**Heavy rotary hammer for concrete: product brief**

**Who needs it and why**
- Installers and small demolition crews drill anchor and pipe holes in concrete, then chisel out slots on the same job.
- They want one corded, hand-held hammer drill that does both.

**What it must do**
- Drill holes up to 40 mm in concrete.
- Strike with at least 12 J at top speed.
- Top setting: at least 2,500 blows a minute and 400 rpm. Slowest setting: no more than 350 rpm, for starting holes.
- Chisel without the bit turning. The chisel's angle can be set in steps of 45° or finer.
- Stop striking when the bit is lifted off the work.

**Handling and safety**
- Deliver 45 N m at the bit, but never more than 100 N m if it jams.
- The user pushes with up to 200 N on the rear grip and braces with up to 350 N on a side grip.
- Cushion the rear hand from the blows.
- Changing a bit takes no tools and no more than 70 N of pull.
- Length up to 550 mm. Mass up to 9 kg with side grip, without cord.

**Must fit**
- Bits with the 18 mm SDS-max shank: three open driving grooves, two closed retaining grooves, about 90 mm inserted.
- An 8 mm depth rod.
- 220 V mains, drawing no more than 1,500 W, so that a small site generator can run it.

**Environment and standards**
- Concrete dust, often falling straight onto the tool in overhead work.
- Grease can be renewed without opening the housing.
- Double insulated; IEC 62841-1 and 62841-2-6.

**Business**
- 20,000 a year.
- Shop price about 300 euros; factory cost no more than 110 euros.

## Design

**Two motions from one motor**

The bit needs about 3,000 blows and 500 turns a minute at the top setting. At 50 blows a second, 12 J is 600 W in blows alone, so I need most of the 1,500 W allowed. I take a bought 1,350 W universal motor turning at up to 17,000 rpm. An induction motor on 50 Hz stays below 3,000 rpm and would use up the mass limit by itself. A brushless motor with its electronics would suit the job, but not the 110 euro factory cost.

Length decides where the motor goes. The crank chamber ends 356 mm behind the nose, the motor with its fan and housing takes 162 mm and the sprung rear handle 108 mm. In line that makes 626 mm against 550. Hung below the gearbox, the motor adds nothing to the length.

An upright motor suits a crank, whose shaft is then parallel to the motor's. A wobble plate needs a shaft lying along the barrel, so the blow power would have to pass through bevel gears. With the crank, one 9-tooth pinion drives both trains. A 51-tooth gear turns the crank: 17,000 × 9/51 = 3,000 blows a minute. A 71-tooth gear and a 7:31 bevel pair turn the spindle: 17,000 × 9/71 × 7/31 = 487 rpm. A bought controller holds the motor between 10,800 and 17,000 rpm within 5%, which puts the slow end at 309 rpm.

**Throwing a striker with air**

The crank has a throw of 17 mm, so the piston moves 34 mm in a 26 mm bore. Air trapped between piston and striker throws the striker at an impact bolt, which hits the bit. I estimate a peak of 35 bar, or 3.5 MPa × 531 mm² = 1.9 kN.

That force sits above both crank bearings. The upper one, a 6202, takes 1.86 × 64.5/41 = 2.9 kN against a static rating of 3.75 kN. A 30 mm bore at the same pressure would load it with 3.9 kN, so it would need a larger bearing.

The striker's mass is limited by its return. Suction can pull with at most one atmosphere, 0.1 MPa × 531 mm² = 53 N. In the 10 ms of the piston's retreat that moves 0.12 kg by ½ × 53/0.12 × 0.01² = 22 mm. More mass comes back less far, and then the striker may not pick up. I stay at 0.12 kg and keep its O-ring at only 5% squeeze, since friction takes from the same 53 N. At an estimated 13 m/s the blow is ½ × 0.12 × 13² = 10 J. That falls short of 12 J, but I prefer a hammer that starts reliably. For 12 J, bore and striker must grow together: at 30 mm and 0.12 × (30/26)² = 0.160 kg the return stays the same, and 13 m/s gives 13.5 J, or 12.2 J with the motor 5% slow, which is to be measured. The crank's upper bearing and the cylinder's rear one must then be larger. Whether the striker picks up at top speed is still to be tested.

Off the work, the bolt runs 14 mm forward onto a rubber damper. The striker follows by 12 mm, and the bead on its nose snaps through a rubber ring. Its rear edge then stands ahead of six 2.5 mm vents, so the air spring is open and the blows stop. Pressing the bit on the work pushes the striker out again.

The 31.8 mm ring that stops the bolt's collar passes neither the cylinder, even at 30 mm, nor the 18.5 mm front bore, so the spindle is made in two pieces. Six 6 mm rollers join tool holder and cylinder. At 89 N m each carries 89/(6 × 0.016) = 930 N, a shear of 33 MPa.

**Letting go when the bit jams**

The clutch sits on the bevel shaft, where the torque is 4.4 times smaller than on the spindle. Six balls rest in 3 mm holes of a plate pressed by three disc springs with about 950 N. Without friction it slips at 950 × tan 30° × 0.017 × 31/7 = 41 N m on the bit. With friction I estimate 53 to 75 N m, and 89 at worst. A plain friction face at that radius, with a coefficient of 0.1 in grease, would need some 7 kN of spring for the same 53 N m.

The ring gear runs free on the cylinder and drives it through a sliding coupling. The mode knob turns an eccentric pin that pushes the coupling forward by up to 14 mm. At the rear it meshes with the ring gear, in the middle the spindle is free, and at the front twelve teeth enter a ring keyed in the housing and hold the chisel in 30° steps. Springs seat the teeth later if they meet end on.

**A chuck that works in dust**

Two hardened rollers drop into the shank's closed grooves, and a sprung collar keeps them down. Pulling the sleeve back 12 mm uncovers them. The spring has a rate of 1.29 N/mm and is compressed 32.5 mm at rest, so the pull runs from 42 to 57 N. A rubber cap wipes the shank.

**What carries the load, what the hand touches**

The gear housing, front housing and bearing plate are die-cast aluminium A380. They hold the bearings in line under the piston's load, and at 20,000 a year casting dies pay. The side handle's jaws grip a metal band of the gear housing, so bracing loads bypass the plastic shroud.

Motor housing, shroud, handles and covers are glass-filled nylon, moulded with walls near 2.5 mm. The armature's lower bearing slides in a steel liner moulded into the nylon, because the nylon itself would grow away from the bearing as it warms.

The rear handle rocks on two bushes at its foot, against a spring 184 mm higher. A 200 N push at mid-grip, 99 mm above the pivot, puts 108 N on the spring. That lies between its 66 N preload and the 177 N at the end of its 8.5 mm travel, so the handle floats.

Tool holder, cylinder, crankshaft and gears are case-hardened 16MnCr5. Striker and bolt are hardened 42CrMo4, since every blow passes through them. The bolt's O-ring grooves have full round roots for the same reason. Coupling, lock ring, collar and clutch plate are pressed from steel powder, so their teeth and holes come out of the die without milling. Their shapes therefore have no undercuts along the pressing axis. The bevel teeth are forged to shape.

Bearings, seals, motor, controller, switch and fasteners are bought.

**Order of assembly**

Crankshaft, crank gear, rod and piston go into the gear housing first. The complete spindle slides in from the front over the piston, and the front housing closes it. The bearing plate comes up from below with the clutch already on it, then the complete motor and the bottom cover. Crank cover, selector cam, shroud and knob follow, then the rear handle, grease cap, chuck and side handle.

**Check against the brief**

Five changes that I ask for are not yet in the model that follows and hold up its release: the wider bore with its heavier striker, the bolt's O-rings moved into the tool holder, a stiffer handle spring, a wider seat for the side handle's bolt joint, and a power limit in the controller. The model also still lacks what the first change requires: the two larger bearings, the thicker bolt tail, and the wider rubber ring and striker bead.

- 40 mm holes: to be tested.
- 12 J: missed. I estimate 10 J at top speed, less on some rebounds, and only 2.5 to 4.5 J at the slowest setting.
- Speeds: met. With the controller 5% off, the top setting still gives 2,850 blows and 462 rpm against 2,500 and 400, and the slow one 325 rpm against 350.
- Chisel steps: met, 30° against 45°.
- No blows off the work: to be tested.
- Torque: the clutch slips at an estimated 53 to 89 N m, inside 45 to 100; to be tested. At 487 rpm 45 N m would take 2.3 kW, so the motor can give it at most in short peaks as it slows. That takes 1.3 N m at its shaft, which the maker's torque curve with the 8 A controller must still show. At 89 N m a hand 160 mm out would feel 556 N if the side grip alone held the tool, so a jam still kicks hard. The manual must tell the user to fit the side grip and hold the tool with both hands.
- 200 N push: at the top of the grip the spring sees 173 N, only 0.3 mm short of its stop, so blows can reach the hand there. The handle spring must be stiffer. Strength and vibration are to be tested.
- 350 N on the side grip: about 27 MPa in the nylon tube next to the clamp, as long as its bolt keeps the joint closed. The hand-tightened bolt joint is the weaker place: to stay closed under 350 × 0.114 = 40 N m, its 24 mm washer needs some 12 kN of bolt pull, more than a hand gives. It must get a wider seat, and is then to be tested.
- Bit change: no tools, and 57 N from the spring against 70. Its tolerance and the sleeve's friction come on top, so the pull is to be measured.
- Length: met, 487 mm against 550.
- Mass: rated at 7.4 kg, but I estimate 8.05 kg with side handle and plug. Inside 9 kg; to be weighed.
- Shank and depth rod: met, with an 18.1 mm socket, 92 mm to the bolt, and an 8.2 mm hole.
- Supply: met at rated load, 220 V and 1,350 W. Short peaks near a jam can pass 1,500 W, so the controller needs a power limit, which it lacks. The peaks, and the draw with the heavier striker, are to be tested.
- Grease: met, through a threaded cap on top.
- Dust, double insulation and the IEC standards: to be tested.
- Cost: not costed; the 110 euros, and the shop price with them, must be worked out before release. The brushed motor, the shared pinion and the sintered parts serve it.

Two more weak spots remain. The bevel pair runs with only about 0.2 mm of play, so its teeth need precision dies or cutting; ordinary forging tolerance is too coarse. The impact bolt's tail works at an estimated 690 MPa against a fatigue limit near 780, so the first tools must be run for endurance. Its O-ring grooves are thinner still, 15.2 mm at the root: the same force gives 690 × (15.7/15.2)² = 736 MPa there, and the notch can take that past the limit. The O-rings must therefore move into grooves in the tool holder's bore. The 0.160 kg striker could raise the tail's stress to 690 × √(0.160/0.12) = 797 MPa, past the limit, so the tail must be thickened, and with it the rubber ring round it and the striker's bead must widen.

design.py (build123d, millimetres) builds the pieces and their assembly, and ends with product, the parts list, where each made piece names the folder of its shop programs. Its other words: bodies: what moves as one, the first standing still; joins: how the copies of a body hold; joints: a tree, each at 0 in the pose drawn; stops: copies that meet at the end of a range; loops: pins that close a linkage; couples: gears, screws, belts and cables; followers: pushed along until they touch; springs: their two ends; cables: drawn only; order: each copy with the way it comes from, and how far; show: about six seconds of the product at work; stands: false if it is held, hung or bolted down; bends: pressed aside as the other moves; yearly: how many are made in a year; spec: the ratings, loads, sizes and flows of such a product. Part 1 of 3:

FILE: design.py
"""Corded rotary and demolition hammer. X runs back from the chuck's nose along the barrel, Z up from the barrel's axis."""

import math
from functools import cache

from build123d import *


HEIGHT = 330  # barrel axis above the floor
WALL, RAISE, GAP = 2.5, 1.2, 0.3  # mouldings: wall, raised band, play at seams
DRAFT = 0.01  # least slope along a pull

# Drive
MOTOR_X = 293
MODULE, SHIFT, BACKLASH, PINION_D = 1, 0.5, 0.1, 11.6  # the pinion's tips are shortened to a land of 0.4
PINION_TEETH, CRANK_TEETH, CLUTCH_TEETH = 9, 51, 71
CRANK_X = MOTOR_X + MODULE * (PINION_TEETH + CRANK_TEETH) / 2
BEVEL_X = MOTOR_X - MODULE * (PINION_TEETH + CLUTCH_TEETH) / 2
GEAR_TOP, CRANK_GEAR_TOP, GEAR_FOOT = -45.5, -43, -54.5
BEVEL_MODULE, BEVEL_TEETH, RING_TEETH, BEVEL_TOE = 2, 7, 31, 0.67
RING_BACKLASH = 0.4  # the forged teeth keep their play with the ring gear pressed back on its circlip
THROW, ROD_LENGTH, BORE = 17, 63, 26
CRANK_PIN, CRANK_PIN_D, CRANK_COLLAR, NEEDLE_SEAT, PIN_GRIP = (-5.4, 5), 8, 11, 13.97, 0.03  # PIN_GRIP: how far a pressed pin's hole is reamed under size
WRIST_X = CRANK_X - THROW - ROD_LENGTH
BALL_D, BALL_R, BALLS, BALL_SEAT_D, BALL_POCKET = 6, 17, 6, 3, 5.2
BALL_Z = GEAR_FOOT + BALL_POCKET - BALL_D / 2
PLATE_TOP, PLATE_T, DISC_H, DISCS, SHAFT_FLATS = GEAR_FOOT - 0.4, 4, 1.5, 3, 9
PLATE_PLAY = 0.15  # on the round and across the flats, so that the plate slides as sintered and hardened
CLUTCH_CLIP = PLATE_TOP - PLATE_T - DISCS * DISC_H
BEARINGS = {"6907": (35, 55, 10), "6906": (30, 47, 9), "6202": (15, 35, 11), "6201": (12, 32, 10), "6001": (12, 28, 8), "608": (8, 22, 7)}
NEEDLES, SLIDING = {"HK0810": (8, 14, 10), "HK2010": (20, 26, 10)}, ("6907", "6906", "6201", "6001")
SEAL_X, FRONT_BEARING, REAR_BEARING = 88, 96, 266  # front faces
CRANK_BEARING, CRANK_TAIL, BEVEL_BEARING, BEVEL_TAIL, MOTOR_BEARING, MOTOR_TAIL = -29, -69.5, -44, -74, -72, -206  # undersides
FIT = 0.01  # interference of a bearing ring; twice that for the larger outer rings, or as much play where they slide
SHIM_X, SHIM_T = FRONT_BEARING - 1.1, 1  # the shim is picked in steps of 0.1, to leave the spindle 0.1 of end float
MOTOR_SEAL, WAVE_SEAT = MOTOR_BEARING + 9, MOTOR_TAIL - 1.5  # undersides of the armature's lip seal and wave washer
KEY_W, CRANK_KEY, CRANK_KEY_Z, SPINDLE_KEY, SPINDLE_KEY_X, SPINDLE_KEY_R = 4, 20, -43, 16, 217, 17
CRANK_BORE, CRANK_KEY_R, CRANK_KEYWAY = 14, 4.5, 8.8
CRANK_HUB = [(CRANK_BEARING, 10.5), (CRANK_BEARING - 1, 10.5), (CRANK_BEARING - 2, 12.5), (CRANK_GEAR_TOP, 12.5)]
CLUTCH_HUB, CLUTCH_BORE, WEB_R, WEB_HOLE, PLATE_D = 17, 12.04, 24.5, 13, 44
BEVEL_HEEL, RING_FACE, RING_R, RING_RIM, RING_HUB, RING_BORE = -30.3, -7, 30, -16, 23.5, 35
# The 608 locates the bevel shaft both ways: a retainer holds its outer ring on the floor of the seat, a circlip its inner ring on the shoulder.
BEVEL_SHOULDER, BEVEL_END, TAIL_RETAINER_D, TAIL_RETAINER_BORE, TAIL_SCREWS = BEVEL_TAIL + 7, BEVEL_TAIL - 2, 46, 19.5, [(0, -19), (0, 19)]
BEVEL_SHAFT = [(BEVEL_HEEL, 9.7), (BEVEL_HEEL - 1, 10), (BEVEL_BEARING, 10), (BEVEL_BEARING, 6), (BEVEL_SHOULDER, 6), (BEVEL_SHOULDER, 4 + FIT / 2), (BEVEL_END + 0.5, 4 + FIT / 2), (BEVEL_END, 3.6)]
BEVEL_GROOVES = [(CLUTCH_CLIP - 1.1, CLUTCH_CLIP, 5.75), (BEVEL_TAIL - 0.9, BEVEL_TAIL, 3.8)]

# Chuck and hammer, as (station, radius)
SHANK_D, MOUTH_D, BOLT_BORE, RIB_R, RIB_FROM, RIB_TO = 18.1, 18.5, 18.5, 6.6, 20, 72  # SDS-max
RIBS = [(90, 5), (245, 3.6), (295, 3.6)]  # angle and width, in the SDS-max shank's open grooves
LOCK_X, LOCK_R, LOCK_D, LOCK_LENGTH, LOCK_EDGE, LOCK_SLOT, CHUCK_TRAVEL = 49.5, 10, 7.8, 19.3, 3.5, 20, 12
JOINT_X, JOINT_PINS, JOINT_FLOOR, JOINT_HOLE = 114, 6, 13, 6.1
JOINT_WAYS = [Vector(0, 0, 1).rotate(Axis.X, 360 * k / JOINT_PINS) for k in range(JOINT_PINS)]
HOLDER_OUT = [(8, 12.5), (9.5, 14), (86, 14), (86, 16.5), (88, 17.5 + FIT / 2), (106, 17.5 + FIT / 2), (106, 15.98), (148.5, 15.98), (149, 15.5)]
HOLDER_GROOVES = [(13, 18, 12), (22.4, 24, 13.3)]  # from, to, root radius
HOLDER_STEP, HOLDER_RECESS, HOLDER_LEAD = 120, 27.5, [(117.5, BOLT_BORE / 2), (120, 10)]
BOLT_TAIL, BOLT_CROWN = 168, 150  # the tail is crowned, so that the striker meets it in the middle
BOLT = [(92, 8), (93, 9.22), (142.5, 9.22), (144, 10.2), (144, 13), (144.5, 13.5), (148.5, 13.5), (149, 13), (149, 9.5), (150.5, 7.85), (167, 7.85), (BOLT_TAIL - 7 ** 2 / (2 * BOLT_CROWN), 7)]
BOLT_GROOVES, BOLT_TRAVEL = [(106, 109, 7.6), (112, 115, 7.6)], 14  # the grooves have full round roots, since every blow passes them
STOP_RING, STOP_BORE = [(149, 15.9), (152, 15.9)], 19.5
# Off the work the bolt lands on the front damper and the striker's bead snaps through the catch ring; the damper ring takes the recoil.
DAMPERS = {"Front damper": (21, 27.7, 10), "Damper ring": (21.5, 31.6, 8.3)}  # bore, outside, free length; 90 Shore A
CATCHER, CATCHER_BORE, CATCH_GROOVE = [(160, 15.9), (167, 15.9)], 17.8, (161.8, 165.2, 11)
CYLINDER = [(106, 20), (107.5, 21.5), (153, 21.5), (153, 18.97), (231, 18.97), (231, 17.47), (266, 17.47), (266, 15 + FIT / 2), (281.5, 15 + FIT / 2), (282, 14.5)]
CYLINDER_GROOVES, SOCKET_D, SOCKET_END = [(112.9, 115.1, 19), (120, 148, 18.5), (170, 202.5, 16.5), (246.1, 247.7, 16.85)], 32, CATCHER[-1][0]
CYLINDER_LEAD = [(278.5, BORE / 2), (282, 13.9)]  # 15 degrees, for the O-rings
# The air spring is 24 long at its forward end, where the make-up hole lies; at 3000 blows a minute it peaks near 35 bar and strikes with about 10 J.
VENTS = [(173, 4, 6), (200, 2.5, 6), (228.5, 1, 1)]  # station, diameter, count: breathers, idle vents, make-up hole
STRIKER = [(168, 7), (170, 8.6), (171.5, 8.6), (173, 7.8), (177.5, 7.8), (179, 8.6), (179, 12), (180, 12.97), (204.5, 12.97), (205, 12.5)]
STRIKER_GROOVES = [(200.8, 203.5, 11.1)]  # deep: the O-ring only just bears on the bore, so that suction alone can draw the striker back
PISTON, PISTON_GROOVES, PISTON_POCKET = [(-14, 12), (-12.8, 12.94), (9.5, 12.94), (10, 12.4)], [(-11.5, -8.8, 11.27)], (21, 10.4, 17)
CRANK = [(-7, 24.5), (-7.5, 25), (-14, 25), (-14, 12), (-16, 10), (-18, 10), (-18, 7.5 + FIT / 2), (-27.5, 7.5 + FIT / 2), (CRANK_BEARING, (CRANK_BORE + FIT) / 2), (-57.5, (CRANK_BORE + FIT) / 2),
         (-57.5, 5.5), (-59, 4), (-68.5, 4), (-69, 3.5)]
CRANK_GROOVES, PIN_ROOT = [(GEAR_FOOT - 1.1, GEAR_FOOT, 6.7)], 0.4
COLLAR_X, COLLAR_FLANGE, SEAT_X, SEAT_T, SEAT_D, SEAT_BORE = 48, 52, 84.5, 1.5, 46, 28.3
DUST_CAP = [(0, 10), (0, 19), [(1.5, 23), (5, 26), (11, 28)], (11, 25.5), [(6.3, 23.8), (3.6, 21.3), (2.5, 18.5)], (2.5, 16.6), (21, 16.4), (21, 14), (18, 14), (18, 12), (13, 12), (13, 14), (2.5, 14), (2.5, 8.6), (1.5, 8.6)]
SLEEVE = [(11.3, 28), [(22, 31.5), (33, 33.6)], (34.5, 33), (36, 34), [(50, 34.7), (64, 34.8)], (65.5, 34), (67, 34.8), (69, 34.8), (70, 33.8), (70, 31.6), (38, 31), [(24, 29), (14, 25.8)],
          (14, 21), (COLLAR_X - 3.5, 20.3), (COLLAR_X - 3.5, 19.85), (COLLAR_X, 19.8), (COLLAR_X, 17.7), (27, 17.3), (27, 14.3), (24, 14.3), (24, 18.3), (11.3, 18.5)]
COLLAR = [(COLLAR_X - 2.5, 20), (COLLAR_X - 2.5, 22.5), (COLLAR_FLANGE, 22.5), (COLLAR_FLANGE, 18.4), (SEAT_X - CHUCK_TRAVEL, 18.4), (SEAT_X - CHUCK_TRAVEL, 14.15), (COLLAR_X, 14.15), (COLLAR_X, 20)]

# Selector
KNOB_X, KNOB_FLOOR, KNOB_D, RECESS_D, ECCENTRIC = 245.5, 45, 47, 64, 7
MARK_R = 39
BAR_W, BAR_H, BAR_END, BUTTON_TRAVEL, BUTTON_PEG, BUTTON_Z = 17, 13, 28, 3, 20.3, 5.2
CAM, CAM_GROOVES, CAM_FLATS, CAM_PIN_D, CAM_PIN_DEPTH = [(35.2, 11.5), (35.7, 11.95), (42.3, 11.95), (42.3, 6), (50, 6)], [(37.6, 40.3, 10.4)], 9, 5, 5.5
DOGS, DOG_R, DOG_H, DOG_ANGLE, LOCK_TEETH, LOCK_SEAT = 6, 19.3, 5, 27, 12, 193.5
COUPLING_X, COUPLING_R, COUPLING_FLANGE, RING_X = 208, 24.5, 27.5, 231
SELECTOR_FRONT, SELECTOR_END = COUPLING_X + 3, KNOB_X + ECCENTRIC - CAM_PIN_D / 2

# Castings
NECK_X, NECK_D, FRONT_X, FACE_X, BARREL_D, BARREL_FULL, CLAMP_D = 70, 60, 86, 116, 81, 0.8, 80.5
FRONT_SCREWS, FRONT_SEAT = [(y, z) for y in (-27.6, 27.6) for z in (-27.6, 27.6)], 101
TUBE_R, TUBE_BORE, TUBE_GROOVE, TUBE_END, SPIGOT_D, SPIGOT_END = 38.5, 34.25, 36.4, 264, 69, 120
TOWER_R, CHAMBER_R, TOWER_TOP, TOWER_FLOOR, CASE_R, CASE_WALL, CASE_TOP, SPLIT = 33.5, 29.5, 24, -15, 40.5, 3.5, -34, -58
FACING, SEAT_STOCK = 0.5, 0.4  # left on the castings for machining
GASKET_SHEET, GASKET = 0.6, 0.5  # as cut, and as squeezed
FLANGE_X, FLANGE_SIZE = 293, (57, 98)
PLATE_FACE, PLATE_BACK = SPLIT - GASKET, SPLIT - GASKET - 4
PLATE_SCREWS = [(x, s * y) for x, y in ((215.5, 22), (264, 42.5), (338, 35)) for s in (-1, 1)]
MOTOR_POSTS, POST_PILOT = [(x, s * 43.5) for x in (277.5, 315) for s in (-1, 1)], 25
CASE_DOWELS, MOTOR_DOWELS, DOWEL_D, DOWEL_DEPTHS = PLATE_SCREWS[::5], MOTOR_POSTS[::3], 7, (3, 2.5, 4)  # sleeves round two screws of each joint; depths in gear housing, plate and posts
CASE_SEATS = [(BEVEL_X, BEVEL_BEARING, 26 - 3 * FIT, 10), (CRANK_X, CRANK_BEARING, 35 - 2 * FIT, 11)]  # x, mouth, diameter, depth: HK2010 and 6202
TAIL_SEATS = [(BEVEL_X, BEVEL_TAIL, 22 - FIT), (CRANK_X, CRANK_TAIL, NEEDLE_SEAT)]  # x, floor, diameter
POCKET_D, POCKET_FOOT = 47, BEVEL_SHOULDER - 2.5  # the clutch's pocket in the bearing plate, and its underside
MOTOR_SEAT = 28 + FIT  # H7: the 6001 slips in, and the wave washer holds it up against the shoulder
COVER_SCREWS = [(-14, -34), (14, 34)]
RETAINER_SCREWS, RETAINER_T, RETAINER_BORE = [(0, -23), (0, 23)], 2, 29
RETAINER = [(s * x, s * y, r) for s in (1, -1) for x, y, r in ((4.5, -28.4, 3), (20, -8, 8), (20, 8, 8), (4.5, 28.4, 3))]  # corners and their radii
CAP_D, CAP_THREAD, CAP_PITCH, CAP_SEAT, CAP_TOP, CAP_LENGTH, CAP_GROOVE = 34, 24, 1.5, 38.5, 44.5, 12, (-3.3, 0, 10.5)

# Motor
STATOR_D, STATOR_FLATS, STATOR_TOP, FLOOR, STATOR_SCREWS = 80, 68, -102, -150, [(MOTOR_X - 32, 0), (MOTOR_X + 32, 0)]
BRUSH_Z, CAN_FOOT, FAN_TOP, FAN_FOOT, FAN_R, FAN_BLADES = -180, -196, -211, -220.5, 32.5, 14
FOOT_SCREWS, FOOT_SEAT, COVER_SEAT, BOTTOM, TAIL_SEAT = [(259, -22), (259, 22), (339, 0)], -200, -202, -234, 32 + 2 * FIT
# The 6201 slides in a steel liner that grows as it does; the liner is moulded in, and keyed by a groove.
LINER_R, LINER_TOP, LINER_MOUTH = 17.5, MOTOR_TAIL + 10, 16.3
LINER, LINER_GROOVES, LINER_LEAD = [(WAVE_SEAT, LINER_R), (LINER_TOP, LINER_R)], [(MOTOR_TAIL + 2, MOTOR_TAIL + 6, LINER_R - 0.5)], [(LINER_TOP - 0.5, TAIL_SEAT / 2), (LINER_TOP, LINER_MOUTH)]
STATOR_SEAT, BRUSH_SEAT, BRUSH_EAR, EAR_T = STATOR_D + 0.05, (22, 44.15), 12.2, 1.6
AIR_GUIDE = [(CAN_FOOT - 0.2, 31.7), (CAN_FOOT - 0.2, 33.3), (FOOT_SEAT, 33.4), (COVER_SEAT, 33.4), (FAN_TOP + 1.2, 33.25), (FAN_TOP + 1.2, 24.5), (FAN_TOP + 3, 24.6), (FAN_TOP + 3, 31.45)]

# Body and handle, as rows: height, front, widest place, rear, half width, fullness of nose and of tail
BODY = [(BOTTOM, 246, 296, 353, 45, .58, .66), (-231.5, 241.5, 296, 366, 48.5, .58, .66), (-222, 239, 296, 380, 51, .58, .63), (-195, 238.5, 296, 384, 52, .58, .61),
        (-167, 238, 296, 383, 52.6, .58, .62), (-159, 241.5, 296, 383, 52.8, .59, .63), (-152, 245.5, 296, 382, 52.4, .6, .63), (-125, 244, 296, 379, 52.7, .6, .67), (-103, 241, 296, 375, 53, .6, .7),
        (-91, 230, 296, 373, 53.2, .6, .72), (-76, 209, 296, 371, 53.5, .6, .74), (-62, 194, 295, 369, 53.8, .6, .75), (-45, 160, 287, 367, 54, .62, .75),
        (-25, 118, 279, 365, 53.5, .62, .74), (-3, 100, 275, 364.5, 52.5, .62, .73), (5, 100, 275, 380, 52, .62, .64), (11, 101, 275, 408, 51.3, .62, .58),
        (20, 104, 275, 430, 49.5, .62, .6), (30, 114, 275, 438, 45, .62, .66), (37, 131, 275, 440, 36, .62, .72), (41.5, 158, 275, 432, 23.5, .62, .72),
        (43.6, 200, 275, 385, 11.5, .62, .66), (44.5, 262, 277, 292, 1.5, .6, .6)]
HANDLE = [(-201, 434, 447, 460, 13, .55, .55), (-191, 431.5, 447, 462.5, 15, .58, .55), (-187, 408, 447, 463.5, 19, .66, .56), (-177, 385, 447, 466, 24.5, .74, .58),
          (-169, 378, 447.5, 476, 25.5, .76, .62), (-156, 376, 451, 485, 25.5, .76, .66), (-143, 383, 459, 487, 24.5, .72, .68), (-135.5, 410, 464, 487, 22, .66, .68),
          (-128, 439, 467, 487, 20, .66, .68), (-114, 447, 467, 486, 19.5, .68, .68), (-62, 434, 459, 481, 19.5, .68, .68), (-20, 431.5, 452, 476, 20.5, .68, .68),
          (1, 430, 449.5, 474, 24, .68, .68), (6, 412, 449, 473.5, 29, .66, .66), (12, 372, 448.5, 473, 34, .66, .64), (25, 355, 447, 471.5, 36, .68, .62),
          (35, 358, 446, 468, 32, .68, .62), (40.5, 375, 445.5, 460, 21, .68, .62), (42.8, 420, 445, 449, 2, .6, .6)]
SHROUD_X, BELT_Z, SKIRT = 160, -62, ((238, -167), (351, -157))
SEAM = [(289, 60), (289, 22), [(291, -6), (302, -33), (321, -62), (339, -87), (348, -113), (351, -150)], (350, -250), (90, -250), (90, 60)]
BAND = [(390, 36), [(330, 37), (289, 36.5), (KNOB_X, 33), (222, 23), (212.5, 0), (222, -25), (245, -46), (270, -62), (315, -82), (335, -100), (342, -128), (334, -148), (300, -156), (230, -162)],
        (230, -220), [(290, -215), (330, -205), (351, -191), (357, -172), (356.5, -135), (351, -98), (337, -70), (317, -41), (306, -14), (312, 5), (336, 19), (390, 26.5)]]
RIM = [(254, -160), (342, -152), (342, -164), (254, -172)]
PANEL = [(169, 30), (212, 30), [(204, 12), (203, -10), (214, -32), (233, -53)], (203, -53), (169, -35)]
LOUVRE_ANGLE, LOUVRE_W = -29, 3.2
LOUVRES = [(201, 27, 207), (185, 26, 201), (174, 22, 199), (173, 13, 199), (173, 4, 200), (173, -5.5, 203), (173, -15, 214), (173, -24, 221), (173, -33, 204)]  # front x, z, rear x
INLET_PITCH, INLET_H = 8.3, 4
INLETS = [[(314, 326), (330, 342)], [(310, 325), (329, 343)], [(310, 326), (329, 345)], [(314, 328), (332, 346)], [(318, 330), (334, 347)], [(325, 348)], [(331, 349)]]
SHROUD_SCREWS, LUG_T, SHROUD_SEAT, STRAP_W = [(196, -48), (277, 36.5)], 4, 5, 23
BASE_SCREWS = [(347, 30, -2), (355, 31, -200)]  # face, y, z
LENS_X, LENS_Z, LENS_STEPS, DIAL_X, DIAL_Y, DIAL_Z = 361, -95, [(-0.5, 4), (0.5, -4)], 360, -27.5, -124
CONTROL_SCREWS, CONTROL_FACE = [(-12, -80), (12, -80)], 358
PIVOT_X, PIVOT_Z, EAR_D, EAR_OUT, TONGUE_D, TONGUE_W, BUSH_D, PIVOT_SEAT = 406, -159, 35, 38, 30, 40, 26, 33
BUSH = [(14, 9.8), (14, 12.05), (20.5, 12.12), (20.5, BUSH_D / 2 - 0.15), (EAR_OUT - 1, BUSH_D / 2), (EAR_OUT - 1, 9.2), (PIVOT_SEAT, 9), (PIVOT_SEAT, 2.9), (20, 3.05), (20, 5.8), (30, 6), (30, 9.5)]
LUG = [(352, -208, PIVOT_Z, -118, 31, .7, .7), (380, -196, PIVOT_Z, -130, 24, .75, .75), (392, -190, PIVOT_Z, -135, 20.5, .8, .8), (PIVOT_X - 1, -187, PIVOT_Z, -136, 19.5, .8, .8)]
LEAD_Z, LEAD_SLEEVE = PIVOT_Z - 20.5, [(-3.7, 4.2), (-WALL, 4.2), (-WALL, 3.5), (0, 3.5), (0, 4.2), (1.2, 4.2), (1.2, 3.5), (12, 3.5)]
LEG_X = LUG[-1][0] + 1.5  # where the handle's lower leg ends
BELLOWS_X, BELLOWS_END, FOLDS, FOLD_PITCH, FOLD_DEPTH = 379, 416, 3, 8, 3.5
BELLOWS = [(BELLOWS_X, 5, 24.5, 43.5, 37.5, .72, .7), (BELLOWS_END, 5.5, 24.5, 42.5, 34.5, .76, .72)]
SPRING_Z, HANDLE_TRAVEL = 25, 9
TRIGGER_X, TRIGGER_Z, TRIGGER_W, TRIGGER_SWING = 443, -58, 17, 7
TRIGGER = [(TRIGGER_X, -61), (434, -60.5), [(427.5, -35), (424, -14), (420.5, -7), (414, -3.7)], (400, -2.5), (400, -1), (420, 1.2), (TRIGGER_X, 1.6)]
SWITCH_X, SWITCH_Z, SWITCH_SIZE, PLUNGER_Z = 449.5, -27, (19, 23, 42), -16
HANDLE_SCREWS = [(12, 448), (-124, 466)]  # z and face
CORD_X, CORD_D, CORD_GAP, GRIP_X, GRIP_Z, GRIP_Y = 447, 8, 6.6, 452.5, -163, 9
GUARD = [(-195.5, 4.3), (-195.5, 10), (-198.5, 10), (-198.5, 8.3), (-201.2, 8.3), (-201.2, 10.3), (-291, 7.3), (-292, 9), (-297, 9), (-298, 8), (-298, 4.3)]

# Side handle
SIDE_X, SIDE_Z, JAW_W, JAW_T, HINGE_Z = 149.5, 50, 20, 4.5, -50

HINGE_HOLES = {-1: 5 - PIN_GRIP, 1: 5.1}
EYE_SIZE, EYE_SEAT, EYE_END, EYE_THREAD, ROD_Y, ROD_D = 14, -4, 40, 23, 30.5, 8.2
JAW_BOSSES = {-1: (-12, -44, 28), 1: (-9.5, EYE_END + 1, 25)}  # inner face, outer face, diameter
GUSSET, GUSSET_T = [(-14, 40), (-43, 40), (-43, 8), (-14, 8)], 7  # under the near boss
SPACER = [(46, 4.4), (46, 14), (82, 14.6), (85, 27.5), (90, 27.5), (90, 24.8), (87.6, 24.5), (85.6, 16), (90, 14.2), (90, 11.4), (49.5, 10.8), (49.5, 4.4)]
SIDE_GRIP = [(90, 4.3), (90, 14), (101, 14), (103.8, 16), (104.5, 38.5), (107.1, 38.5), (107.9, 18), [(110.5, 14.8), (118, 14), (160, 16.3), (192, 17), (202, 19), (208, 23.8)], (214, 24.5), (217, 23.5),
             (217, 20.5), (210, 20.4), (203, 16), (192, 14), (160, 13.3), (118, 11.3), (94, 11), (94, 9.3), (100, 9.1), (100, 4.3)]
SIDE_CAP = [(222, 0), [(221.3, 9), (219.5, 16), (217, 20.42)], (211, 20.33), (211, 18.3), (215.5, 18), [(217.5, 14), (219, 8), (219.6, 0)]]
SIDE_BOLT_Y = 94

# Coil springs: wire, outer diameter, active coils, free length, fitted length
SPRINGS = {"Chuck spring": (2.3, 42.1, 3.5, 65, SEAT_X - COLLAR_FLANGE), "Coupling spring": (2.6, 43.8, 4, 95, COUPLING_X - 153), "Lock spring": (2.6, 66, 3, 123, LOCK_SEAT - 6 - SPIGOT_END),
           "Handle spring": (2.8, 24, 5, 42, BELLOWS_END - BELLOWS_X), "Button spring": (0.5, 5, 10, 25, BAR_END - 8.5)}
PITCH = {4: 0.7, 5: 0.8, 8: 1.25}


# Forms

def outline(points, place):
    """A closed face; a list among the points is a spline from the point before it."""
    edges, last = [], place(*points[0])
    for step in [*points[1:], points[0]]:
        run = [place(*p) for p in step] if isinstance(step, list) else [place(*step)]
        if run[-1] != last:
            edges.append(Edge.make_spline([last, *run]) if len(run) > 1 else Edge.make_line(last, run[0]))
        last = run[-1]
    return Face(Wire(edges))


def spun(points, axis=Axis.X):
    """A ring or disc from its section, given as (station, radius)."""
    out = Vector(0, 0, 1) if axis == Axis.X else Vector(1, 0, 0)
    return Solid.revolve(outline(points, lambda s, r: axis.position + axis.direction * s + out * r), 360, axis)


def turned(contour, grooves=(), bore=0, axis=Axis.X):
    """A shaft from its outer contour, with grooves and a bore."""
    shaft = spun([(contour[0][0], bore / 2), *contour, (contour[-1][0], bore / 2)], axis)
    rings = [spun([(a, r), (b, r), (b, 60), (a, 60)], axis) for a, b, r in grooves]
    return shaft.cut(*rings) if rings else shaft


def post(start, end, d, d_end=None):
    """A cylinder, or a cone, between two points."""
    way = Vector(end) - Vector(start)
    plane = Plane(start, z_dir=way)
    return Solid.make_cone(d / 2, d_end / 2, way.length, plane) if d_end else Solid.make_cylinder(d / 2, way.length, plane)


def along_x(x0, x1, d, d_end=None, y=0, z=0):
    return post((x0, y, z), (x1, y, z), d, d_end)


def along_y(y0, y1, d, d_end=None, x=0, z=0):
    return post((x, y0, z), (x, y1, z), d, d_end)


def along_z(z0, z1, d, d_end=None, x=0, y=0):
    return post((x, y, z0), (x, y, z1), d, d_end)


def block(xs, ys, zs):
    low = [min(v) for v in (xs, ys, zs)]
    return Solid.make_box(*(abs(b - a) for a, b in (xs, ys, zs)), Plane(low))


def tapered(start, end, size, slope=DRAFT, radius=0, x_dir=None):
    """A block of that section at start, which narrows toward end by slope a side."""
    way = Vector(end) - Vector(start)
    wires = []
    for at, less in ((start, 0), (end, 2 * slope * way.length)):
        plane = Plane(at, x_dir=x_dir or ((0, 1, 0) if way.X else (1, 0, 0)), z_dir=way)
        face = Face.make_rect(size[0] - less, size[1] - less, plane)
        wires.append((face.fillet_2d(radius - less / 2, face.vertices()) if radius else face).outer_wire())
    return Solid.make_loft(wires, ruled=True)


def across(points, y0=-80, y1=80):
    """A side outline, given as (x, z), drawn across the tool."""
    return Solid.extrude(outline(points, lambda x, z: Vector(x, y0, z)), (0, y1 - y0, 0))


def sector(r0, r1, degrees):
    """A piece of a ring in the XY plane, about +X."""
    p = lambda r, k: Vector(r, 0).rotate(Axis.Z, k * degrees / 2)
    arcs = [Edge.make_three_point_arc(*(p(r, k) for k in (-1, 0, 1))) for r in (r0, r1)]
    return Face(Wire([*arcs, *(Edge.make_line(p(r0, k), p(r1, k)) for k in (-1, 1))]))


def section(row, upright=True):
    """One row as four arcs, which lean a little from each parting line."""
    s, front, mid, rear, half, *fullness = row
    p = (lambda a, y: (a, y, s)) if upright else (lambda a, y: (s, y, a))
    edges = []
    for tip, k, y in ((front, fullness[0], -half), (rear, fullness[1], -half), (rear, fullness[1], half), (front, fullness[0], half)):
        reach = k * (tip - mid)
        lean = math.copysign(min(1.5 * DRAFT * abs(reach), 0.1 * half), y)
        edges.append(Edge.make_bezier(p(tip, 0), p(tip - math.copysign(2 * DRAFT * k * half, reach), k * y), p(mid + reach, y - lean), p(mid, y)))
    return Wire(edges)


def even(rows, count):
    """Rows at even steps, on curves that pass through the given ones and never overshoot them."""
    steps = [math.hypot(b[0] - a[0], b[4] - a[4], (b[1] - a[1]) / 3, (b[3] - a[3]) / 3) for a, b in zip(rows, rows[1:])]
    rates = [[(v - u) / h for u, v in zip(a, b)] for a, b, h in zip(rows, rows[1:], steps)]
    slopes = [rates[0], *([2 * p * q / (p + q) if p * q > 0 else 0 for p, q in zip(a, b)] for a, b in zip(rates, rates[1:])), rates[-1]]
    out = []
    for i in range(count):
        s, k = i * sum(steps) / (count - 1), 0
        while k < len(steps) - 1 and s > steps[k]:
            s, k = s - steps[k], k + 1
        t, h = s / steps[k], steps[k]
        out.append([(1 + 2 * t) * (1 - t) ** 2 * a + t * (1 - t) ** 2 * h * p + t * t * (3 - 2 * t) * b + t * t * (t - 1) * h * q
                    for a, b, p, q in zip(rows[k], rows[k + 1], slopes[k], slopes[k + 1])])
    return out


def smaller(row, by):
    return (row[0], row[1] + by, row[2], row[3] - by, row[4] - by, *row[5:])


def inside(rows, wall):
    """The rows of the room that a ball of that radius leaves when it rolls on the skin."""
    fine, low, high, out = even(rows, 1500), rows[0][0], rows[-1][0], []
    for row in even(rows, 70):
        s = low + wall + (row[0] - low) * (1 - 2 * wall / (high - low))
        near = [smaller(r, math.sqrt(max(wall ** 2 - (r[0] - s) ** 2, 0))) for r in fine if abs(r[0] - s) <= wall + 1e-6]
        level = min(near, key=lambda r: abs(r[0] - s))
        front, rear = max(r[1] for r in near), min(r[3] for r in near)
        out.append((s, front, min(level[2], rear - 2), rear, max(min(r[4] for r in near), 1), *level[5:]))
    return out


def lofted(rows, wall=0, count=44):
    rows = inside(rows, wall) if wall > 0 else [smaller(r, wall) for r in rows]
    return Solid.make_loft([section(r) for r in even(rows, count)])


def tunnel(rows, wall=0, ruled=True):
    """A body along X through rows: station, bottom, widest height, top, half width, fullness below and above."""
    return Solid.make_loft([section(smaller(r, wall), upright=False) for r in rows], ruled)


@cache
def skin(wall=0):
    return lofted(BODY, wall)


@cache
def handle_skin(wall=0):
    return lofted(HANDLE, wall, 52)


@cache
def banded():
    """The body with its raised band and louvre panels."""
    return skin().fuse(skin(-RAISE) & Compound([across(BAND), across(PANEL)]))


def sloped(room, x, slope):
    """A room whose flat roof is given draft, about a station."""
    return room.transform_geometry(Matrix([[1, 0, 0, 0], [0, 1, 0, 0], [slope, 0, 1, -slope * x]]))


def barrel(x0, x1, wall=0, less=0):
    r = BARREL_D / 2
    return tunnel([smaller((x0, -r, 0, r, r, BARREL_FULL, BARREL_FULL), less), (x1, -r, 0, r, r, BARREL_FULL, BARREL_FULL)], wall)


def case_plan(less=0):
    """The outline of the gear case, round clutch gear and crank gear."""
    r0, r1 = CASE_R - less, TOWER_R - less
    turn = math.degrees(math.acos((r0 - r1) / (CRANK_X - BEVEL_X)))
    front = [Vector(BEVEL_X, 0) + Vector(r0, 0).rotate(Axis.Z, a) for a in (turn, 180, -turn)]
    rear = [Vector(CRANK_X, 0) + Vector(r1, 0).rotate(Axis.Z, a) for a in (-turn, 0, turn)]
    return Face(Wire([Edge.make_three_point_arc(*front), Edge.make_line(front[2], rear[0]), Edge.make_three_point_arc(*rear), Edge.make_line(rear[2], front[0])]))


def case(z0, z1, less=0, less_end=0):
    return Solid.make_loft([Pos(0, 0, z) * case_plan(t).outer_wire() for z, t in ((z0, less), (z1, less_end))], ruled=True)


def tooth(module, teeth, shift, addendum=1, backlash=BACKLASH):
    """One involute tooth on +X: its root, foot, middle and tip points on the upper flank."""
    r, angle = module * teeth / 2, math.radians(20)
    base, tip, root = r * math.cos(angle), r + module * (addendum + shift), r - module * (addendum + 0.25 - shift)
    involute = lambda a: math.tan(a) - a
    half = lambda radius: (module * (math.pi / 2 + 2 * shift * math.tan(angle)) - backlash) / (2 * r) + involute(angle) - involute(math.acos(min(base / radius, 1)))
    foot = max(base, root + 0.2 * module)
    return [Vector(v, 0).rotate(Axis.Z, math.degrees(half(v))) for v in (root, foot, (foot + tip) / 2, tip)]


def flanks(points):
    """The edges of a tooth, from root to root."""
    root, foot, middle, tip, tip2, middle2, foot2, root2 = points
    return [Edge.make_line(root, foot), Edge.make_three_point_arc(foot, middle, tip), Edge.make_line(tip, tip2), Edge.make_three_point_arc(tip2, middle2, foot2), Edge.make_line(foot2, root2)]


def both_flanks(upper):
    return [Vector(p.X, -p.Y) for p in upper] + upper[::-1]


def spur(teeth, shift, z0, z1):
    points, edges = both_flanks(tooth(MODULE, teeth, shift)), []
    for k in range(teeth):
        here = [p.rotate(Axis.Z, 360 * k / teeth) for p in points]
        edges += [*flanks(here), Edge.make_line(here[-1], here[0].rotate(Axis.Z, 360 / teeth))]
    return Solid.extrude(Pos(0, 0, z0) * Face(Wire(edges)), (0, 0, z1 - z0))


def bevel(teeth, mate, shift, backlash=BACKLASH):
    """A straight bevel gear's teeth and root cone, apex at the origin and body toward -Z; the heel runs past its size."""
    cone, reach = math.atan2(teeth, mate), BEVEL_MODULE * math.hypot(teeth, mate) / 2
    virtual = teeth / math.cos(cone)
    upper = tooth(BEVEL_MODULE, virtual, shift, 0.85, backlash)
    rise = lambda p: p.X - BEVEL_MODULE * virtual / 2
    place = lambda p: Vector(reach * math.sin(cone) + rise(p) * math.cos(cone), p.Y, -reach * math.cos(cone) + rise(p) * math.sin(cone))
    root = place(Vector(upper[0].length, 0))
    points = [place(p) for p in both_flanks([Vector(upper[0].X - 0.4, upper[1].Y), *upper[1:]])]  # full roots, which draw from a die
    ends = [[p * f for p in points] for f in (BEVEL_TOE - 0.06, 1.08)]
    one = Solid.make_loft([Wire([*flanks(e), Edge.make_line(e[-1], e[0])]) for e in ends], ruled=True)
    core = spun([(root.Z * 0.6, 0), (root.Z * 0.6, root.X * 0.6), (root.Z * 1.15, root.X * 1.15), (root.Z * 1.15 - 8, root.X * 1.15), (root.Z * 1.15 - 8, 0)], Axis.Z)
    return core.fuse(*(one.rotate(Axis.Z, 360 * k / teeth) for k in range(teeth)))


def cut(*tools):
    add(tools, mode=Mode.SUBTRACT)


def keep(tool):
    add(tool, mode=Mode.INTERSECT)


def tapped(at, way, d, depth):
    """A blind thread, with its drilled lead."""
    at, way = Vector(at), Vector(way)
    return post(at, at + way * depth, d).fuse(post(at, at + way * (depth + 3 * PITCH[d]), d - PITCH[d]))


def hexagon(start, end, flats, slope=0):
    way = Vector(end) - Vector(start)
    corners = lambda at, size: [Plane(at, x_dir=(1, 0, 0), z_dir=way).from_local_coords(Vector(size / math.sqrt(3), 0).rotate(Axis.Z, 60 * k)) for k in range(6)]
    return Solid.make_loft([Wire.make_polygon(corners(at, size)) for at, size in ((start, flats), (end, flats - 2 * slope * way.length))], ruled=True)


def around(shape, count, axis=Axis.Z, first=0):
    return [shape.rotate(axis, first + 360 * k / count) for k in range(count)]


def sectors(r0, r1, degrees, z0, z1, count, first=0):
    return around(Solid.extrude(Pos(0, 0, z0) * sector(r0, r1, degrees), (0, 0, z1 - z0)), count, first=first)


def slot(x, z, length, width, side, angle=0, reach=(60, 20)):
    """A slot through a side wall, narrowing inward."""
    return tapered((x, side * reach[0], z), (x, side * reach[1], z), (length + 0.5, width + 0.5), 1.5 * DRAFT, width / 2, Vector(1, 0, 0).rotate(Axis.Y, -angle))


# Chuck

def make_dust_cap():
    with BuildPart() as cap:
        add(spun(DUST_CAP))
    return cap.part


def make_release_sleeve():
    with BuildPart() as sleeve:
        add(spun(SLEEVE))
    return sleeve.part


def make_lock_collar():
    with BuildPart() as collar:
        add(spun(COLLAR))
    return collar.part


def make_spring_seat():
    with BuildPart() as seat:
        with BuildSketch():
            Circle(SEAT_D / 2)
            Circle(SEAT_BORE / 2, mode=Mode.SUBTRACT)
        extrude(amount=SEAT_T)
    return seat.part


def make_bit_lock():
    with BuildPart() as lock:
        Cylinder(LOCK_D / 2, LOCK_LENGTH)
        fillet(lock.edges().filter_by(GeomType.CIRCLE), LOCK_EDGE)
    return lock.part


def shank_section():
    """The SDS-max socket, with its three driving ribs."""
    points, r = [], SHANK_D / 2
    for (angle, width), (following, next_width) in zip(RIBS, [*RIBS[1:], (RIBS[0][0] + 360, RIBS[0][1])]):
        points += [Vector(RIB_R, s * width / 2).rotate(Axis.Z, angle) for s in (-1, 1)]
        start, end = angle + math.degrees(math.asin(width / 2 / r)), following - math.degrees(math.asin(next_width / 2 / r))
        steps = math.ceil((end - start) / 8)
        points += [Vector(r, 0).rotate(Axis.Z, start + (end - start) * k / steps) for k in range(steps + 1)]
    return [(p.X, p.Y) for p in points]


def make_tool_holder():
    with BuildPart() as holder:
        add(turned(HOLDER_OUT, HOLDER_GROOVES))
        cut(along_x(0, RIB_FROM, MOUTH_D), along_x(RIB_TO, HOLDER_STEP, BOLT_BORE), along_x(HOLDER_STEP, 150, HOLDER_RECESS), turned(HOLDER_LEAD))
        with BuildSketch(Plane.YZ.offset(RIB_FROM)):
            Polygon(*shank_section(), align=None)
        extrude(amount=RIB_TO - RIB_FROM, mode=Mode.SUBTRACT)
        with BuildPart(mode=Mode.PRIVATE) as pocket:
            with BuildSketch(Plane.XZ.offset(-LOCK_R + 4)):
                with Locations((LOCK_X, 0)):
                    SlotOverall(LOCK_SLOT, 8)
            extrude(amount=-12)
            fillet(pocket.faces().sort_by(Axis.Y)[0].edges(), 3.98)
        cut(*around(pocket.part, 2, Axis.X), *around(along_z(JOINT_FLOOR, 20, JOINT_HOLE, x=JOINT_X), JOINT_PINS, Axis.X))
    return holder.part


# Hammer

def make_impact_bolt():
    with BuildPart() as bolt:
        with BuildSketch():
            with BuildLine():
                Polyline((BOLT_TAIL, 0), (BOLT[0][0], 0), *BOLT)
                RadiusArc(BOLT[-1], (BOLT_TAIL, 0), BOLT_CROWN)
            make_face()
            for a, b, r in BOLT_GROOVES:
                with Locations(((a + b) / 2, r + 5)):
                    SlotOverall(10, b - a, rotation=90, mode=Mode.SUBTRACT)
        revolve(axis=Axis.X)
    return bolt.part


def make_stop_ring():
    with BuildPart() as ring:
        add(turned(STOP_RING, bore=STOP_BORE))
    return ring.part


def make_damper(name):
    with BuildPart() as damper:
        add(ring(*DAMPERS[name]))
    return damper.part


def make_catcher():
    a, b, r = CATCH_GROOVE
    with BuildPart() as catcher:
        add(turned(CATCHER, bore=CATCHER_BORE))
        cut(along_x(a, b, 2 * r))
    return catcher.part


def keyseat(plane, length, depth):
    with BuildPart() as seat:
        with BuildSketch(plane):
            SlotOverall(length, KEY_W)
        extrude(amount=depth)
    return seat.part


def make_cylinder():
    with BuildPart() as cylinder:
        add(turned(CYLINDER, CYLINDER_GROOVES, BORE))
        cut(along_x(100, SOCKET_END, SOCKET_D), turned(CYLINDER_LEAD), *around(along_z(12, 25, JOINT_HOLE, x=JOINT_X), JOINT_PINS, Axis.X))
        cut(*(vent for x, d, count in VENTS for vent in around(along_z(12, 25, d, x=x), count, Axis.X)))
        cut(*around(keyseat(Plane((SPINDLE_KEY_X, SPINDLE_KEY_R, 0), (1, 0, 0), (0, 1, 0)), SPINDLE_KEY, 4), 2, Axis.X))
    return cylinder.part


def make_striker():
    with BuildPart() as striker:
        add(turned(STRIKER, STRIKER_GROOVES))
    return striker.part


def make_piston():
    with BuildPart() as piston:
        add(turned(PISTON, PISTON_GROOVES))
        with BuildSketch(Plane.YZ.offset(PISTON[-1][0])):
            SlotOverall(*PISTON_POCKET[:2])
        extrude(amount=-PISTON_POCKET[2], mode=Mode.SUBTRACT)
        cut(along_z(-15, 15, 8 - PIN_GRIP))
    return piston.part


def make_connecting_rod():
    with BuildPart() as rod:
        for x, d in ((0, 13), (ROD_LENGTH, 20)):
            with BuildSketch():
                with Locations((x, 0)):
                    Circle(d / 2)
            extrude(amount=5, both=True, taper=2)
        add([block((3, ROD_LENGTH - 5), (-3, 3), (-1.5, 1.5)), *(tapered((ROD_LENGTH / 2, y, 0), (ROD_LENGTH / 2, y, z), (ROD_LENGTH - 6, 2.6), 0.05) for y in (-3, 3) for z in (-3.5, 3.5))])
        cut(along_z(-6, 6, 8.05), along_z(-6, 6, NEEDLE_SEAT, x=ROD_LENGTH))
    return rod.part

def make_crankshaft():
    with BuildPart() as crank:
        add(turned(CRANK, CRANK_GROOVES, axis=Axis.Z))
        add([along_z(CRANK[0][0], CRANK_PIN[0], CRANK_COLLAR, x=-THROW), along_z(*CRANK_PIN, CRANK_PIN_D, x=-THROW)])
        fillet(crank.edges().filter_by_position(Axis.Z, CRANK_PIN[0], CRANK_PIN[0]).filter_by(GeomType.CIRCLE).sort_by(SortBy.RADIUS)[0], PIN_ROOT)
        cut(keyseat(Plane((CRANK_KEY_R, 0, CRANK_KEY_Z), (0, 0, 1), (1, 0, 0)), CRANK_KEY, 4))
    return crank.part


def make_crank_gear():
    with BuildPart() as gear:
        add([spur(CRANK_TEETH, -SHIFT, GEAR_FOOT, CRANK_GEAR_TOP), turned(CRANK_HUB, axis=Axis.Z)])
        cut(along_z(GEAR_FOOT, CRANK_BEARING, CRANK_BORE), block((0, CRANK_KEYWAY), (-KEY_W / 2, KEY_W / 2), (GEAR_FOOT, CRANK_BEARING)))
    return gear.part


def make_bearing_retainer():
    with BuildPart() as retainer:
        with BuildSketch() as plan:
            Polygon(*(p[:2] for p in RETAINER), align=None)
            for x, y, r in RETAINER:
                fillet(plan.vertices().sort_by_distance((x, y, 0))[0], r)
            Circle(RETAINER_BORE / 2, mode=Mode.SUBTRACT)
            with Locations(*RETAINER_SCREWS):
                Circle(2.25, mode=Mode.SUBTRACT)
        extrude(amount=RETAINER_T)
    return retainer.part


# Rotation and clutch

def pinion_teeth():
    return bevel(BEVEL_TEETH, RING_TEETH, SHIFT) & block((-20, 20), (-20, 20), (BEVEL_HEEL, BEVEL_HEEL * BEVEL_TOE))


def make_bevel_shaft():
    with BuildPart() as shaft:
        add([pinion_teeth(), turned(BEVEL_SHAFT, BEVEL_GROOVES, axis=Axis.Z)])
        cut(*(block((-7, 7), (s * SHAFT_FLATS / 2, s * 7), (GEAR_FOOT, BEVEL_TAIL)) for s in (-1, 1)))
    return shaft.part


def make_clutch_gear():
    with BuildPart() as gear:
        add([spur(CLUTCH_TEETH, -SHIFT, GEAR_FOOT, GEAR_TOP), along_z(GEAR_TOP, BEVEL_BEARING, CLUTCH_HUB)])
        cut(along_z(GEAR_FOOT, BEVEL_BEARING, CLUTCH_BORE), *around(along_z(GEAR_FOOT, GEAR_FOOT + BALL_POCKET, BALL_D + 0.1, x=BALL_R), BALLS))
        cut(*around(along_z(GEAR_FOOT, GEAR_TOP, WEB_HOLE, x=WEB_R), BALLS, first=180 / BALLS))
    return gear.part


def plate_hole(z0, z1):
    half = (SHAFT_FLATS + PLATE_PLAY) / 2
    return along_z(z0, z1, 12 + PLATE_PLAY) & block((-7, 7), (-half, half), (z0, z1))


def make_clutch_plate():
    with BuildPart() as plate:
        add(along_z(-PLATE_T, 0, PLATE_D))
        cut(plate_hole(-PLATE_T, 0), *around(along_z(-PLATE_T, 0, BALL_SEAT_D, x=BALL_R), BALLS))
    return plate.part


def make_tail_retainer():
    with BuildPart() as retainer:
        with BuildSketch():
            Circle(TAIL_RETAINER_D / 2)
            Circle(TAIL_RETAINER_BORE / 2, mode=Mode.SUBTRACT)
            with Locations(*TAIL_SCREWS):
                Circle(2, mode=Mode.SUBTRACT)  # M4
        extrude(amount=RETAINER_T)
    return retainer.part


def ring_teeth():
    return bevel(RING_TEETH, BEVEL_TEETH, -SHIFT, RING_BACKLASH).rotate(Axis.Z, -90)


def make_ring_gear():
    back, toe = RING_X - BEVEL_X, RING_R * BEVEL_TOE
    with BuildPart() as gear:
        add(ring_teeth())
        keep(spun([(RING_RIM, RING_R), (-3, RING_R), (-3, toe + 0.6), (RING_FACE, toe - 0.4), (RING_FACE, RING_BORE / 2), (RING_RIM, RING_BORE / 2)], Axis.Z))
        add([turned([(back, RING_HUB), (RING_RIM, RING_HUB)], bore=RING_BORE, axis=Axis.Z), *sectors(DOG_R, RING_HUB, DOG_ANGLE, back - DOG_H, back, DOGS, 180 / DOGS)])
    return gear.part


def lock_teeth(z0, z1):
    return sectors(COUPLING_R, COUPLING_FLANGE, 13, z0, z1, LOCK_TEETH)


def dog_gaps(z0, z1):
    return sectors(18, COUPLING_R + 1, DOG_ANGLE + 1, z0, z1, DOGS, 180 / DOGS)


def coupling_bore(z0, z1):
    """With two keyways, and two grooves over the cylinder's vents."""
    with BuildPart() as bore:
        with BuildSketch(Plane.XY.offset(z0)):
            Circle(19.05)
            RectangleRounded(42.6, KEY_W + 0.2, 0.5)
            RectangleRounded(4, 41, 0.5)
        extrude(amount=z1 - z0)
    return bore.part


def make_coupling():
    back = RING_X - COUPLING_X
    with BuildPart() as coupling:
        add([turned([(0, COUPLING_FLANGE), (3, COUPLING_FLANGE), (3, COUPLING_R), (back, COUPLING_R)], axis=Axis.Z), *lock_teeth(-5, 0)])
        cut(coupling_bore(0, back), *dog_gaps(back - DOG_H, back))
    return coupling.part


def make_lock_ring():
    with BuildPart() as ring:
        add([along_z(-6, 0, 66.4), *sectors(30, 35.2, 32, -6, 0, 4)])
        cut(along_z(-6, 0, 47), *sectors(20, 28, 15.5, -6, 0, LOCK_TEETH))
    return ring.part


def tube_r(x, r=TUBE_BORE):
    """The drafted bore of the gear housing at a station."""
    return r - DRAFT * (x - FACE_X)


def make_selector_sleeve():
    a, b = SELECTOR_FRONT, SELECTOR_END
    with BuildPart() as sleeve:
        add(along_x(a, b, *(2 * tube_r(x) - 0.5 for x in (a, b))))
        add(along_x(a, b, *(2 * tube_r(x, TUBE_GROOVE) - 0.7 for x in (a, b))) & tapered((a, -34, 0), (b, -34, 0), (16, 20.2)))
        cut(along_x(a, a + 3, 2 * COUPLING_R + 1), along_x(a + 3, b, 60.9, 61.6), tapered((b, 0, -32), (b - 9, 0, -32), (24, 14), 0.1))
    return sleeve.part


def make_selector_cam():
    with BuildPart() as cam:
        add(turned(CAM, CAM_GROOVES, axis=Axis.Z))
        cut(*(block((-7, 7), (s * CAM_FLATS / 2, s * 7), (KNOB_FLOOR + GAP, 55)) for s in (-1, 1)))
        cut(tapped((0, 0, CAM[-1][0]), (0, 0, -1), 4, 9), *(along_z(CAM[0][0], CAM[0][0] + CAM_PIN_DEPTH + lead, CAM_PIN_D - PIN_GRIP - 0.34 * lead, x=ECCENTRIC) for lead in (0, 0.5)))
    return cam.part


def knob_channel():
    return tapered((1.5, 0, 0), (1.5, 0, BAR_H - 2.3), (2 * BAR_END - 2, BAR_W - 5), 0.08)


def make_mode_knob():
    seat = CAM[-1][0] - KNOB_FLOOR - GAP
    with BuildPart() as knob:
        add(spun([(0, 0), (0, KNOB_D / 2), (2, KNOB_D / 2 - 0.1), (3.2, KNOB_D / 2 - 1.5), (3.8, 0)], Axis.Z))
        add(tapered((-2, 0, 0), (-2, 0, BAR_H), (2 * BAR_END - 4, BAR_W), 0.08, 2.5))
        cut(knob_channel())
        add(tapered((-0.5, 0, BAR_H - 1), (-0.5, 0, 0), (14.2, 13)))  # the hub
        cut(along_z(0, seat, 12.1) & block((-7, 7), (-CAM_FLATS / 2 - 0.05, CAM_FLATS / 2 + 0.05), (0, seat)))
        cut(along_z(seat, BAR_H, 4.4), along_z(seat + 3.3, BAR_H, 8.6, 9))
        cut(tapered((0, 0, BAR_H + 1), (0, 0, BAR_H - 0.6), (34, 11), 0.3, 1.5))  # the panel on the bar
        cut(along_z(2.2, 5, 3, 3.4, y=KNOB_D / 2 - 3))  # the pointer
    return knob.part


def make_lock_button():
    with BuildPart() as button:
        with BuildSketch(Plane.YZ.offset(BUTTON_PEG)) as face:
            with Locations((0, BUTTON_Z)):
                Trapezoid(11.5, 10.2, 85.4)
        extrude(face.sketch, BAR_END - BUTTON_PEG, taper=1)
        extrude(face.sketch, -3.3, taper=1)
        add(block((BUTTON_PEG, 23), (-2, 2), (-2.6, 1)))  # the peg that sits in a notch
        cut(along_x(17, BAR_END - 2, 6.4, 6, z=BUTTON_Z))
    return button.part


# Castings

def make_front_housing(stock=0):
    seal, seat = 25.5 - stock, 27.5 + FIT - stock
    with BuildPart() as housing:
        add([barrel(FRONT_X, FACE_X - GASKET + stock, less=0.5), along_x(NECK_X, FRONT_X, NECK_D - 0.6, NECK_D), along_x(FACE_X - GASKET, SPIGOT_END, SPIGOT_D - 0.1 + 2 * stock)])
        cut(spun([(NECK_X, 0), (NECK_X, 26.7), (FRONT_X, 26.3), (FRONT_X, 23.6), (SEAL_X, 23.5), (SEAL_X, seal - stock / 2), (SHIM_X, seal), (SHIM_X, seat - stock / 2),
                  (FRONT_BEARING + 10, seat), (FRONT_BEARING + 12, 28.1), (SPIGOT_END, 28.5), (SPIGOT_END, 0)]))
        pocket = Solid.make_loft([Plane.YZ.offset(x) * sector(31.2 + t, 36.6 - t, 66 - 4 * t).outer_wire() for x, t in ((SPIGOT_END + 1, 0), (FRONT_X + 4, 0.7))], ruled=True)
        cut(*around(pocket, 4, Axis.X))  # coring
        for y, z in FRONT_SCREWS:
            cut(along_x(FRONT_X - 1, FRONT_SEAT, 9.8, 9.1, y, z), along_x(FRONT_SEAT, SPIGOT_END, 5.5, 6.1, y, z))
    return housing.part


def nose_plan():
    """The outline of the gear housing's front flange, laid flat."""
    r = BARREL_D / 2
    return Face(section(smaller((0, -r, 0, r, r, BARREL_FULL, BARREL_FULL), 2.1)))


def make_front_gasket():
    with BuildPart() as gasket:
        with BuildSketch():
            add(nose_plan())
            Circle(SPIGOT_D / 2 + 0.2, mode=Mode.SUBTRACT)
            with Locations(*FRONT_SCREWS):
                Circle(2.75, mode=Mode.SUBTRACT)
        extrude(amount=GASKET_SHEET)
    return gasket.part


def dowel_seats(points, face, depth):
    """Reamed seats for the dowel sleeves, with their drilled leads."""
    return [along_z(face, face + depth + math.copysign(lead, depth), DOWEL_D - 0.4 * lead, x=x, y=y) for x, y in points for lead in (0, 0.5)]


def tube_core():
    """The gear housing's bore as cast, with grooves for selector sleeve and lock ring."""
    start, seat = FACE_X - 1, 23.5 - SEAT_STOCK
    bore = spun([(start, 0), (start, tube_r(start)), (TUBE_END, tube_r(TUBE_END)), (TUBE_END, 24.5), (REAR_BEARING, seat + 0.2), (REAR_BEARING + 9, seat), (REAR_BEARING + 9, 20.5), (CRANK_X - 34, 20), (CRANK_X - 34, 0)])
    rod_way = tapered((CRANK_X - 34, 0, 3.2), (CRANK_X - 21, 0, 3.2), (36.5, 28.6), 0.02, 13)
    groove = lambda end: along_x(start, end, *(2 * tube_r(x, TUBE_GROOVE) for x in (start, end))) & tapered((start, -34, 0), (end, -34, 0), (16, 22.6))
    return bore.fuse(rod_way, *(groove(end).rotate(Axis.X, 90 * k) for k, end in enumerate((SELECTOR_END + 8, LOCK_SEAT, LOCK_SEAT, LOCK_SEAT))))


def tower_core():
    return along_z(TOWER_FLOOR, TOWER_TOP, 2 * CHAMBER_R - 1, 2 * CHAMBER_R + 0.4, x=CRANK_X).fuse(along_z(TOWER_TOP - 2.7, TOWER_TOP, 62.1, 62.3, x=CRANK_X))


def case_core():
    roof = TOWER_FLOOR - 4
    room = case(SPLIT - FACING, CASE_TOP - 3.8, CASE_WALL, CASE_WALL + 0.4).fuse(along_z(CASE_TOP - 4, roof, 58.6, 57.8, x=CRANK_X))
    bosses = [along_z(BEVEL_BEARING, CASE_TOP - 3, 35, 35.4, x=BEVEL_X), along_z(CRANK_BEARING, roof + 1, 42, 42.6, x=CRANK_X), tapered((CRANK_X, 0, roof + 1), (CRANK_X, 0, CRANK_BEARING), (9.6, 62), 0.02)]
    seats = [along_z(z, z + depth, d - SEAT_STOCK, d - 2 * SEAT_STOCK, x=x) for x, z, d, depth in CASE_SEATS]
    leads = [along_z(SPLIT - FACING, SPLIT + 11, 3.8, 3.3, x, y) for x, y in PLATE_SCREWS]
    return room.cut(*bosses).fuse(*seats, *leads, along_z(BEVEL_BEARING + 10, -28, 23, 22.6, x=BEVEL_X), along_z(CRANK_BEARING + 11, TOWER_FLOOR + 1, 29.3, 29, x=CRANK_X))
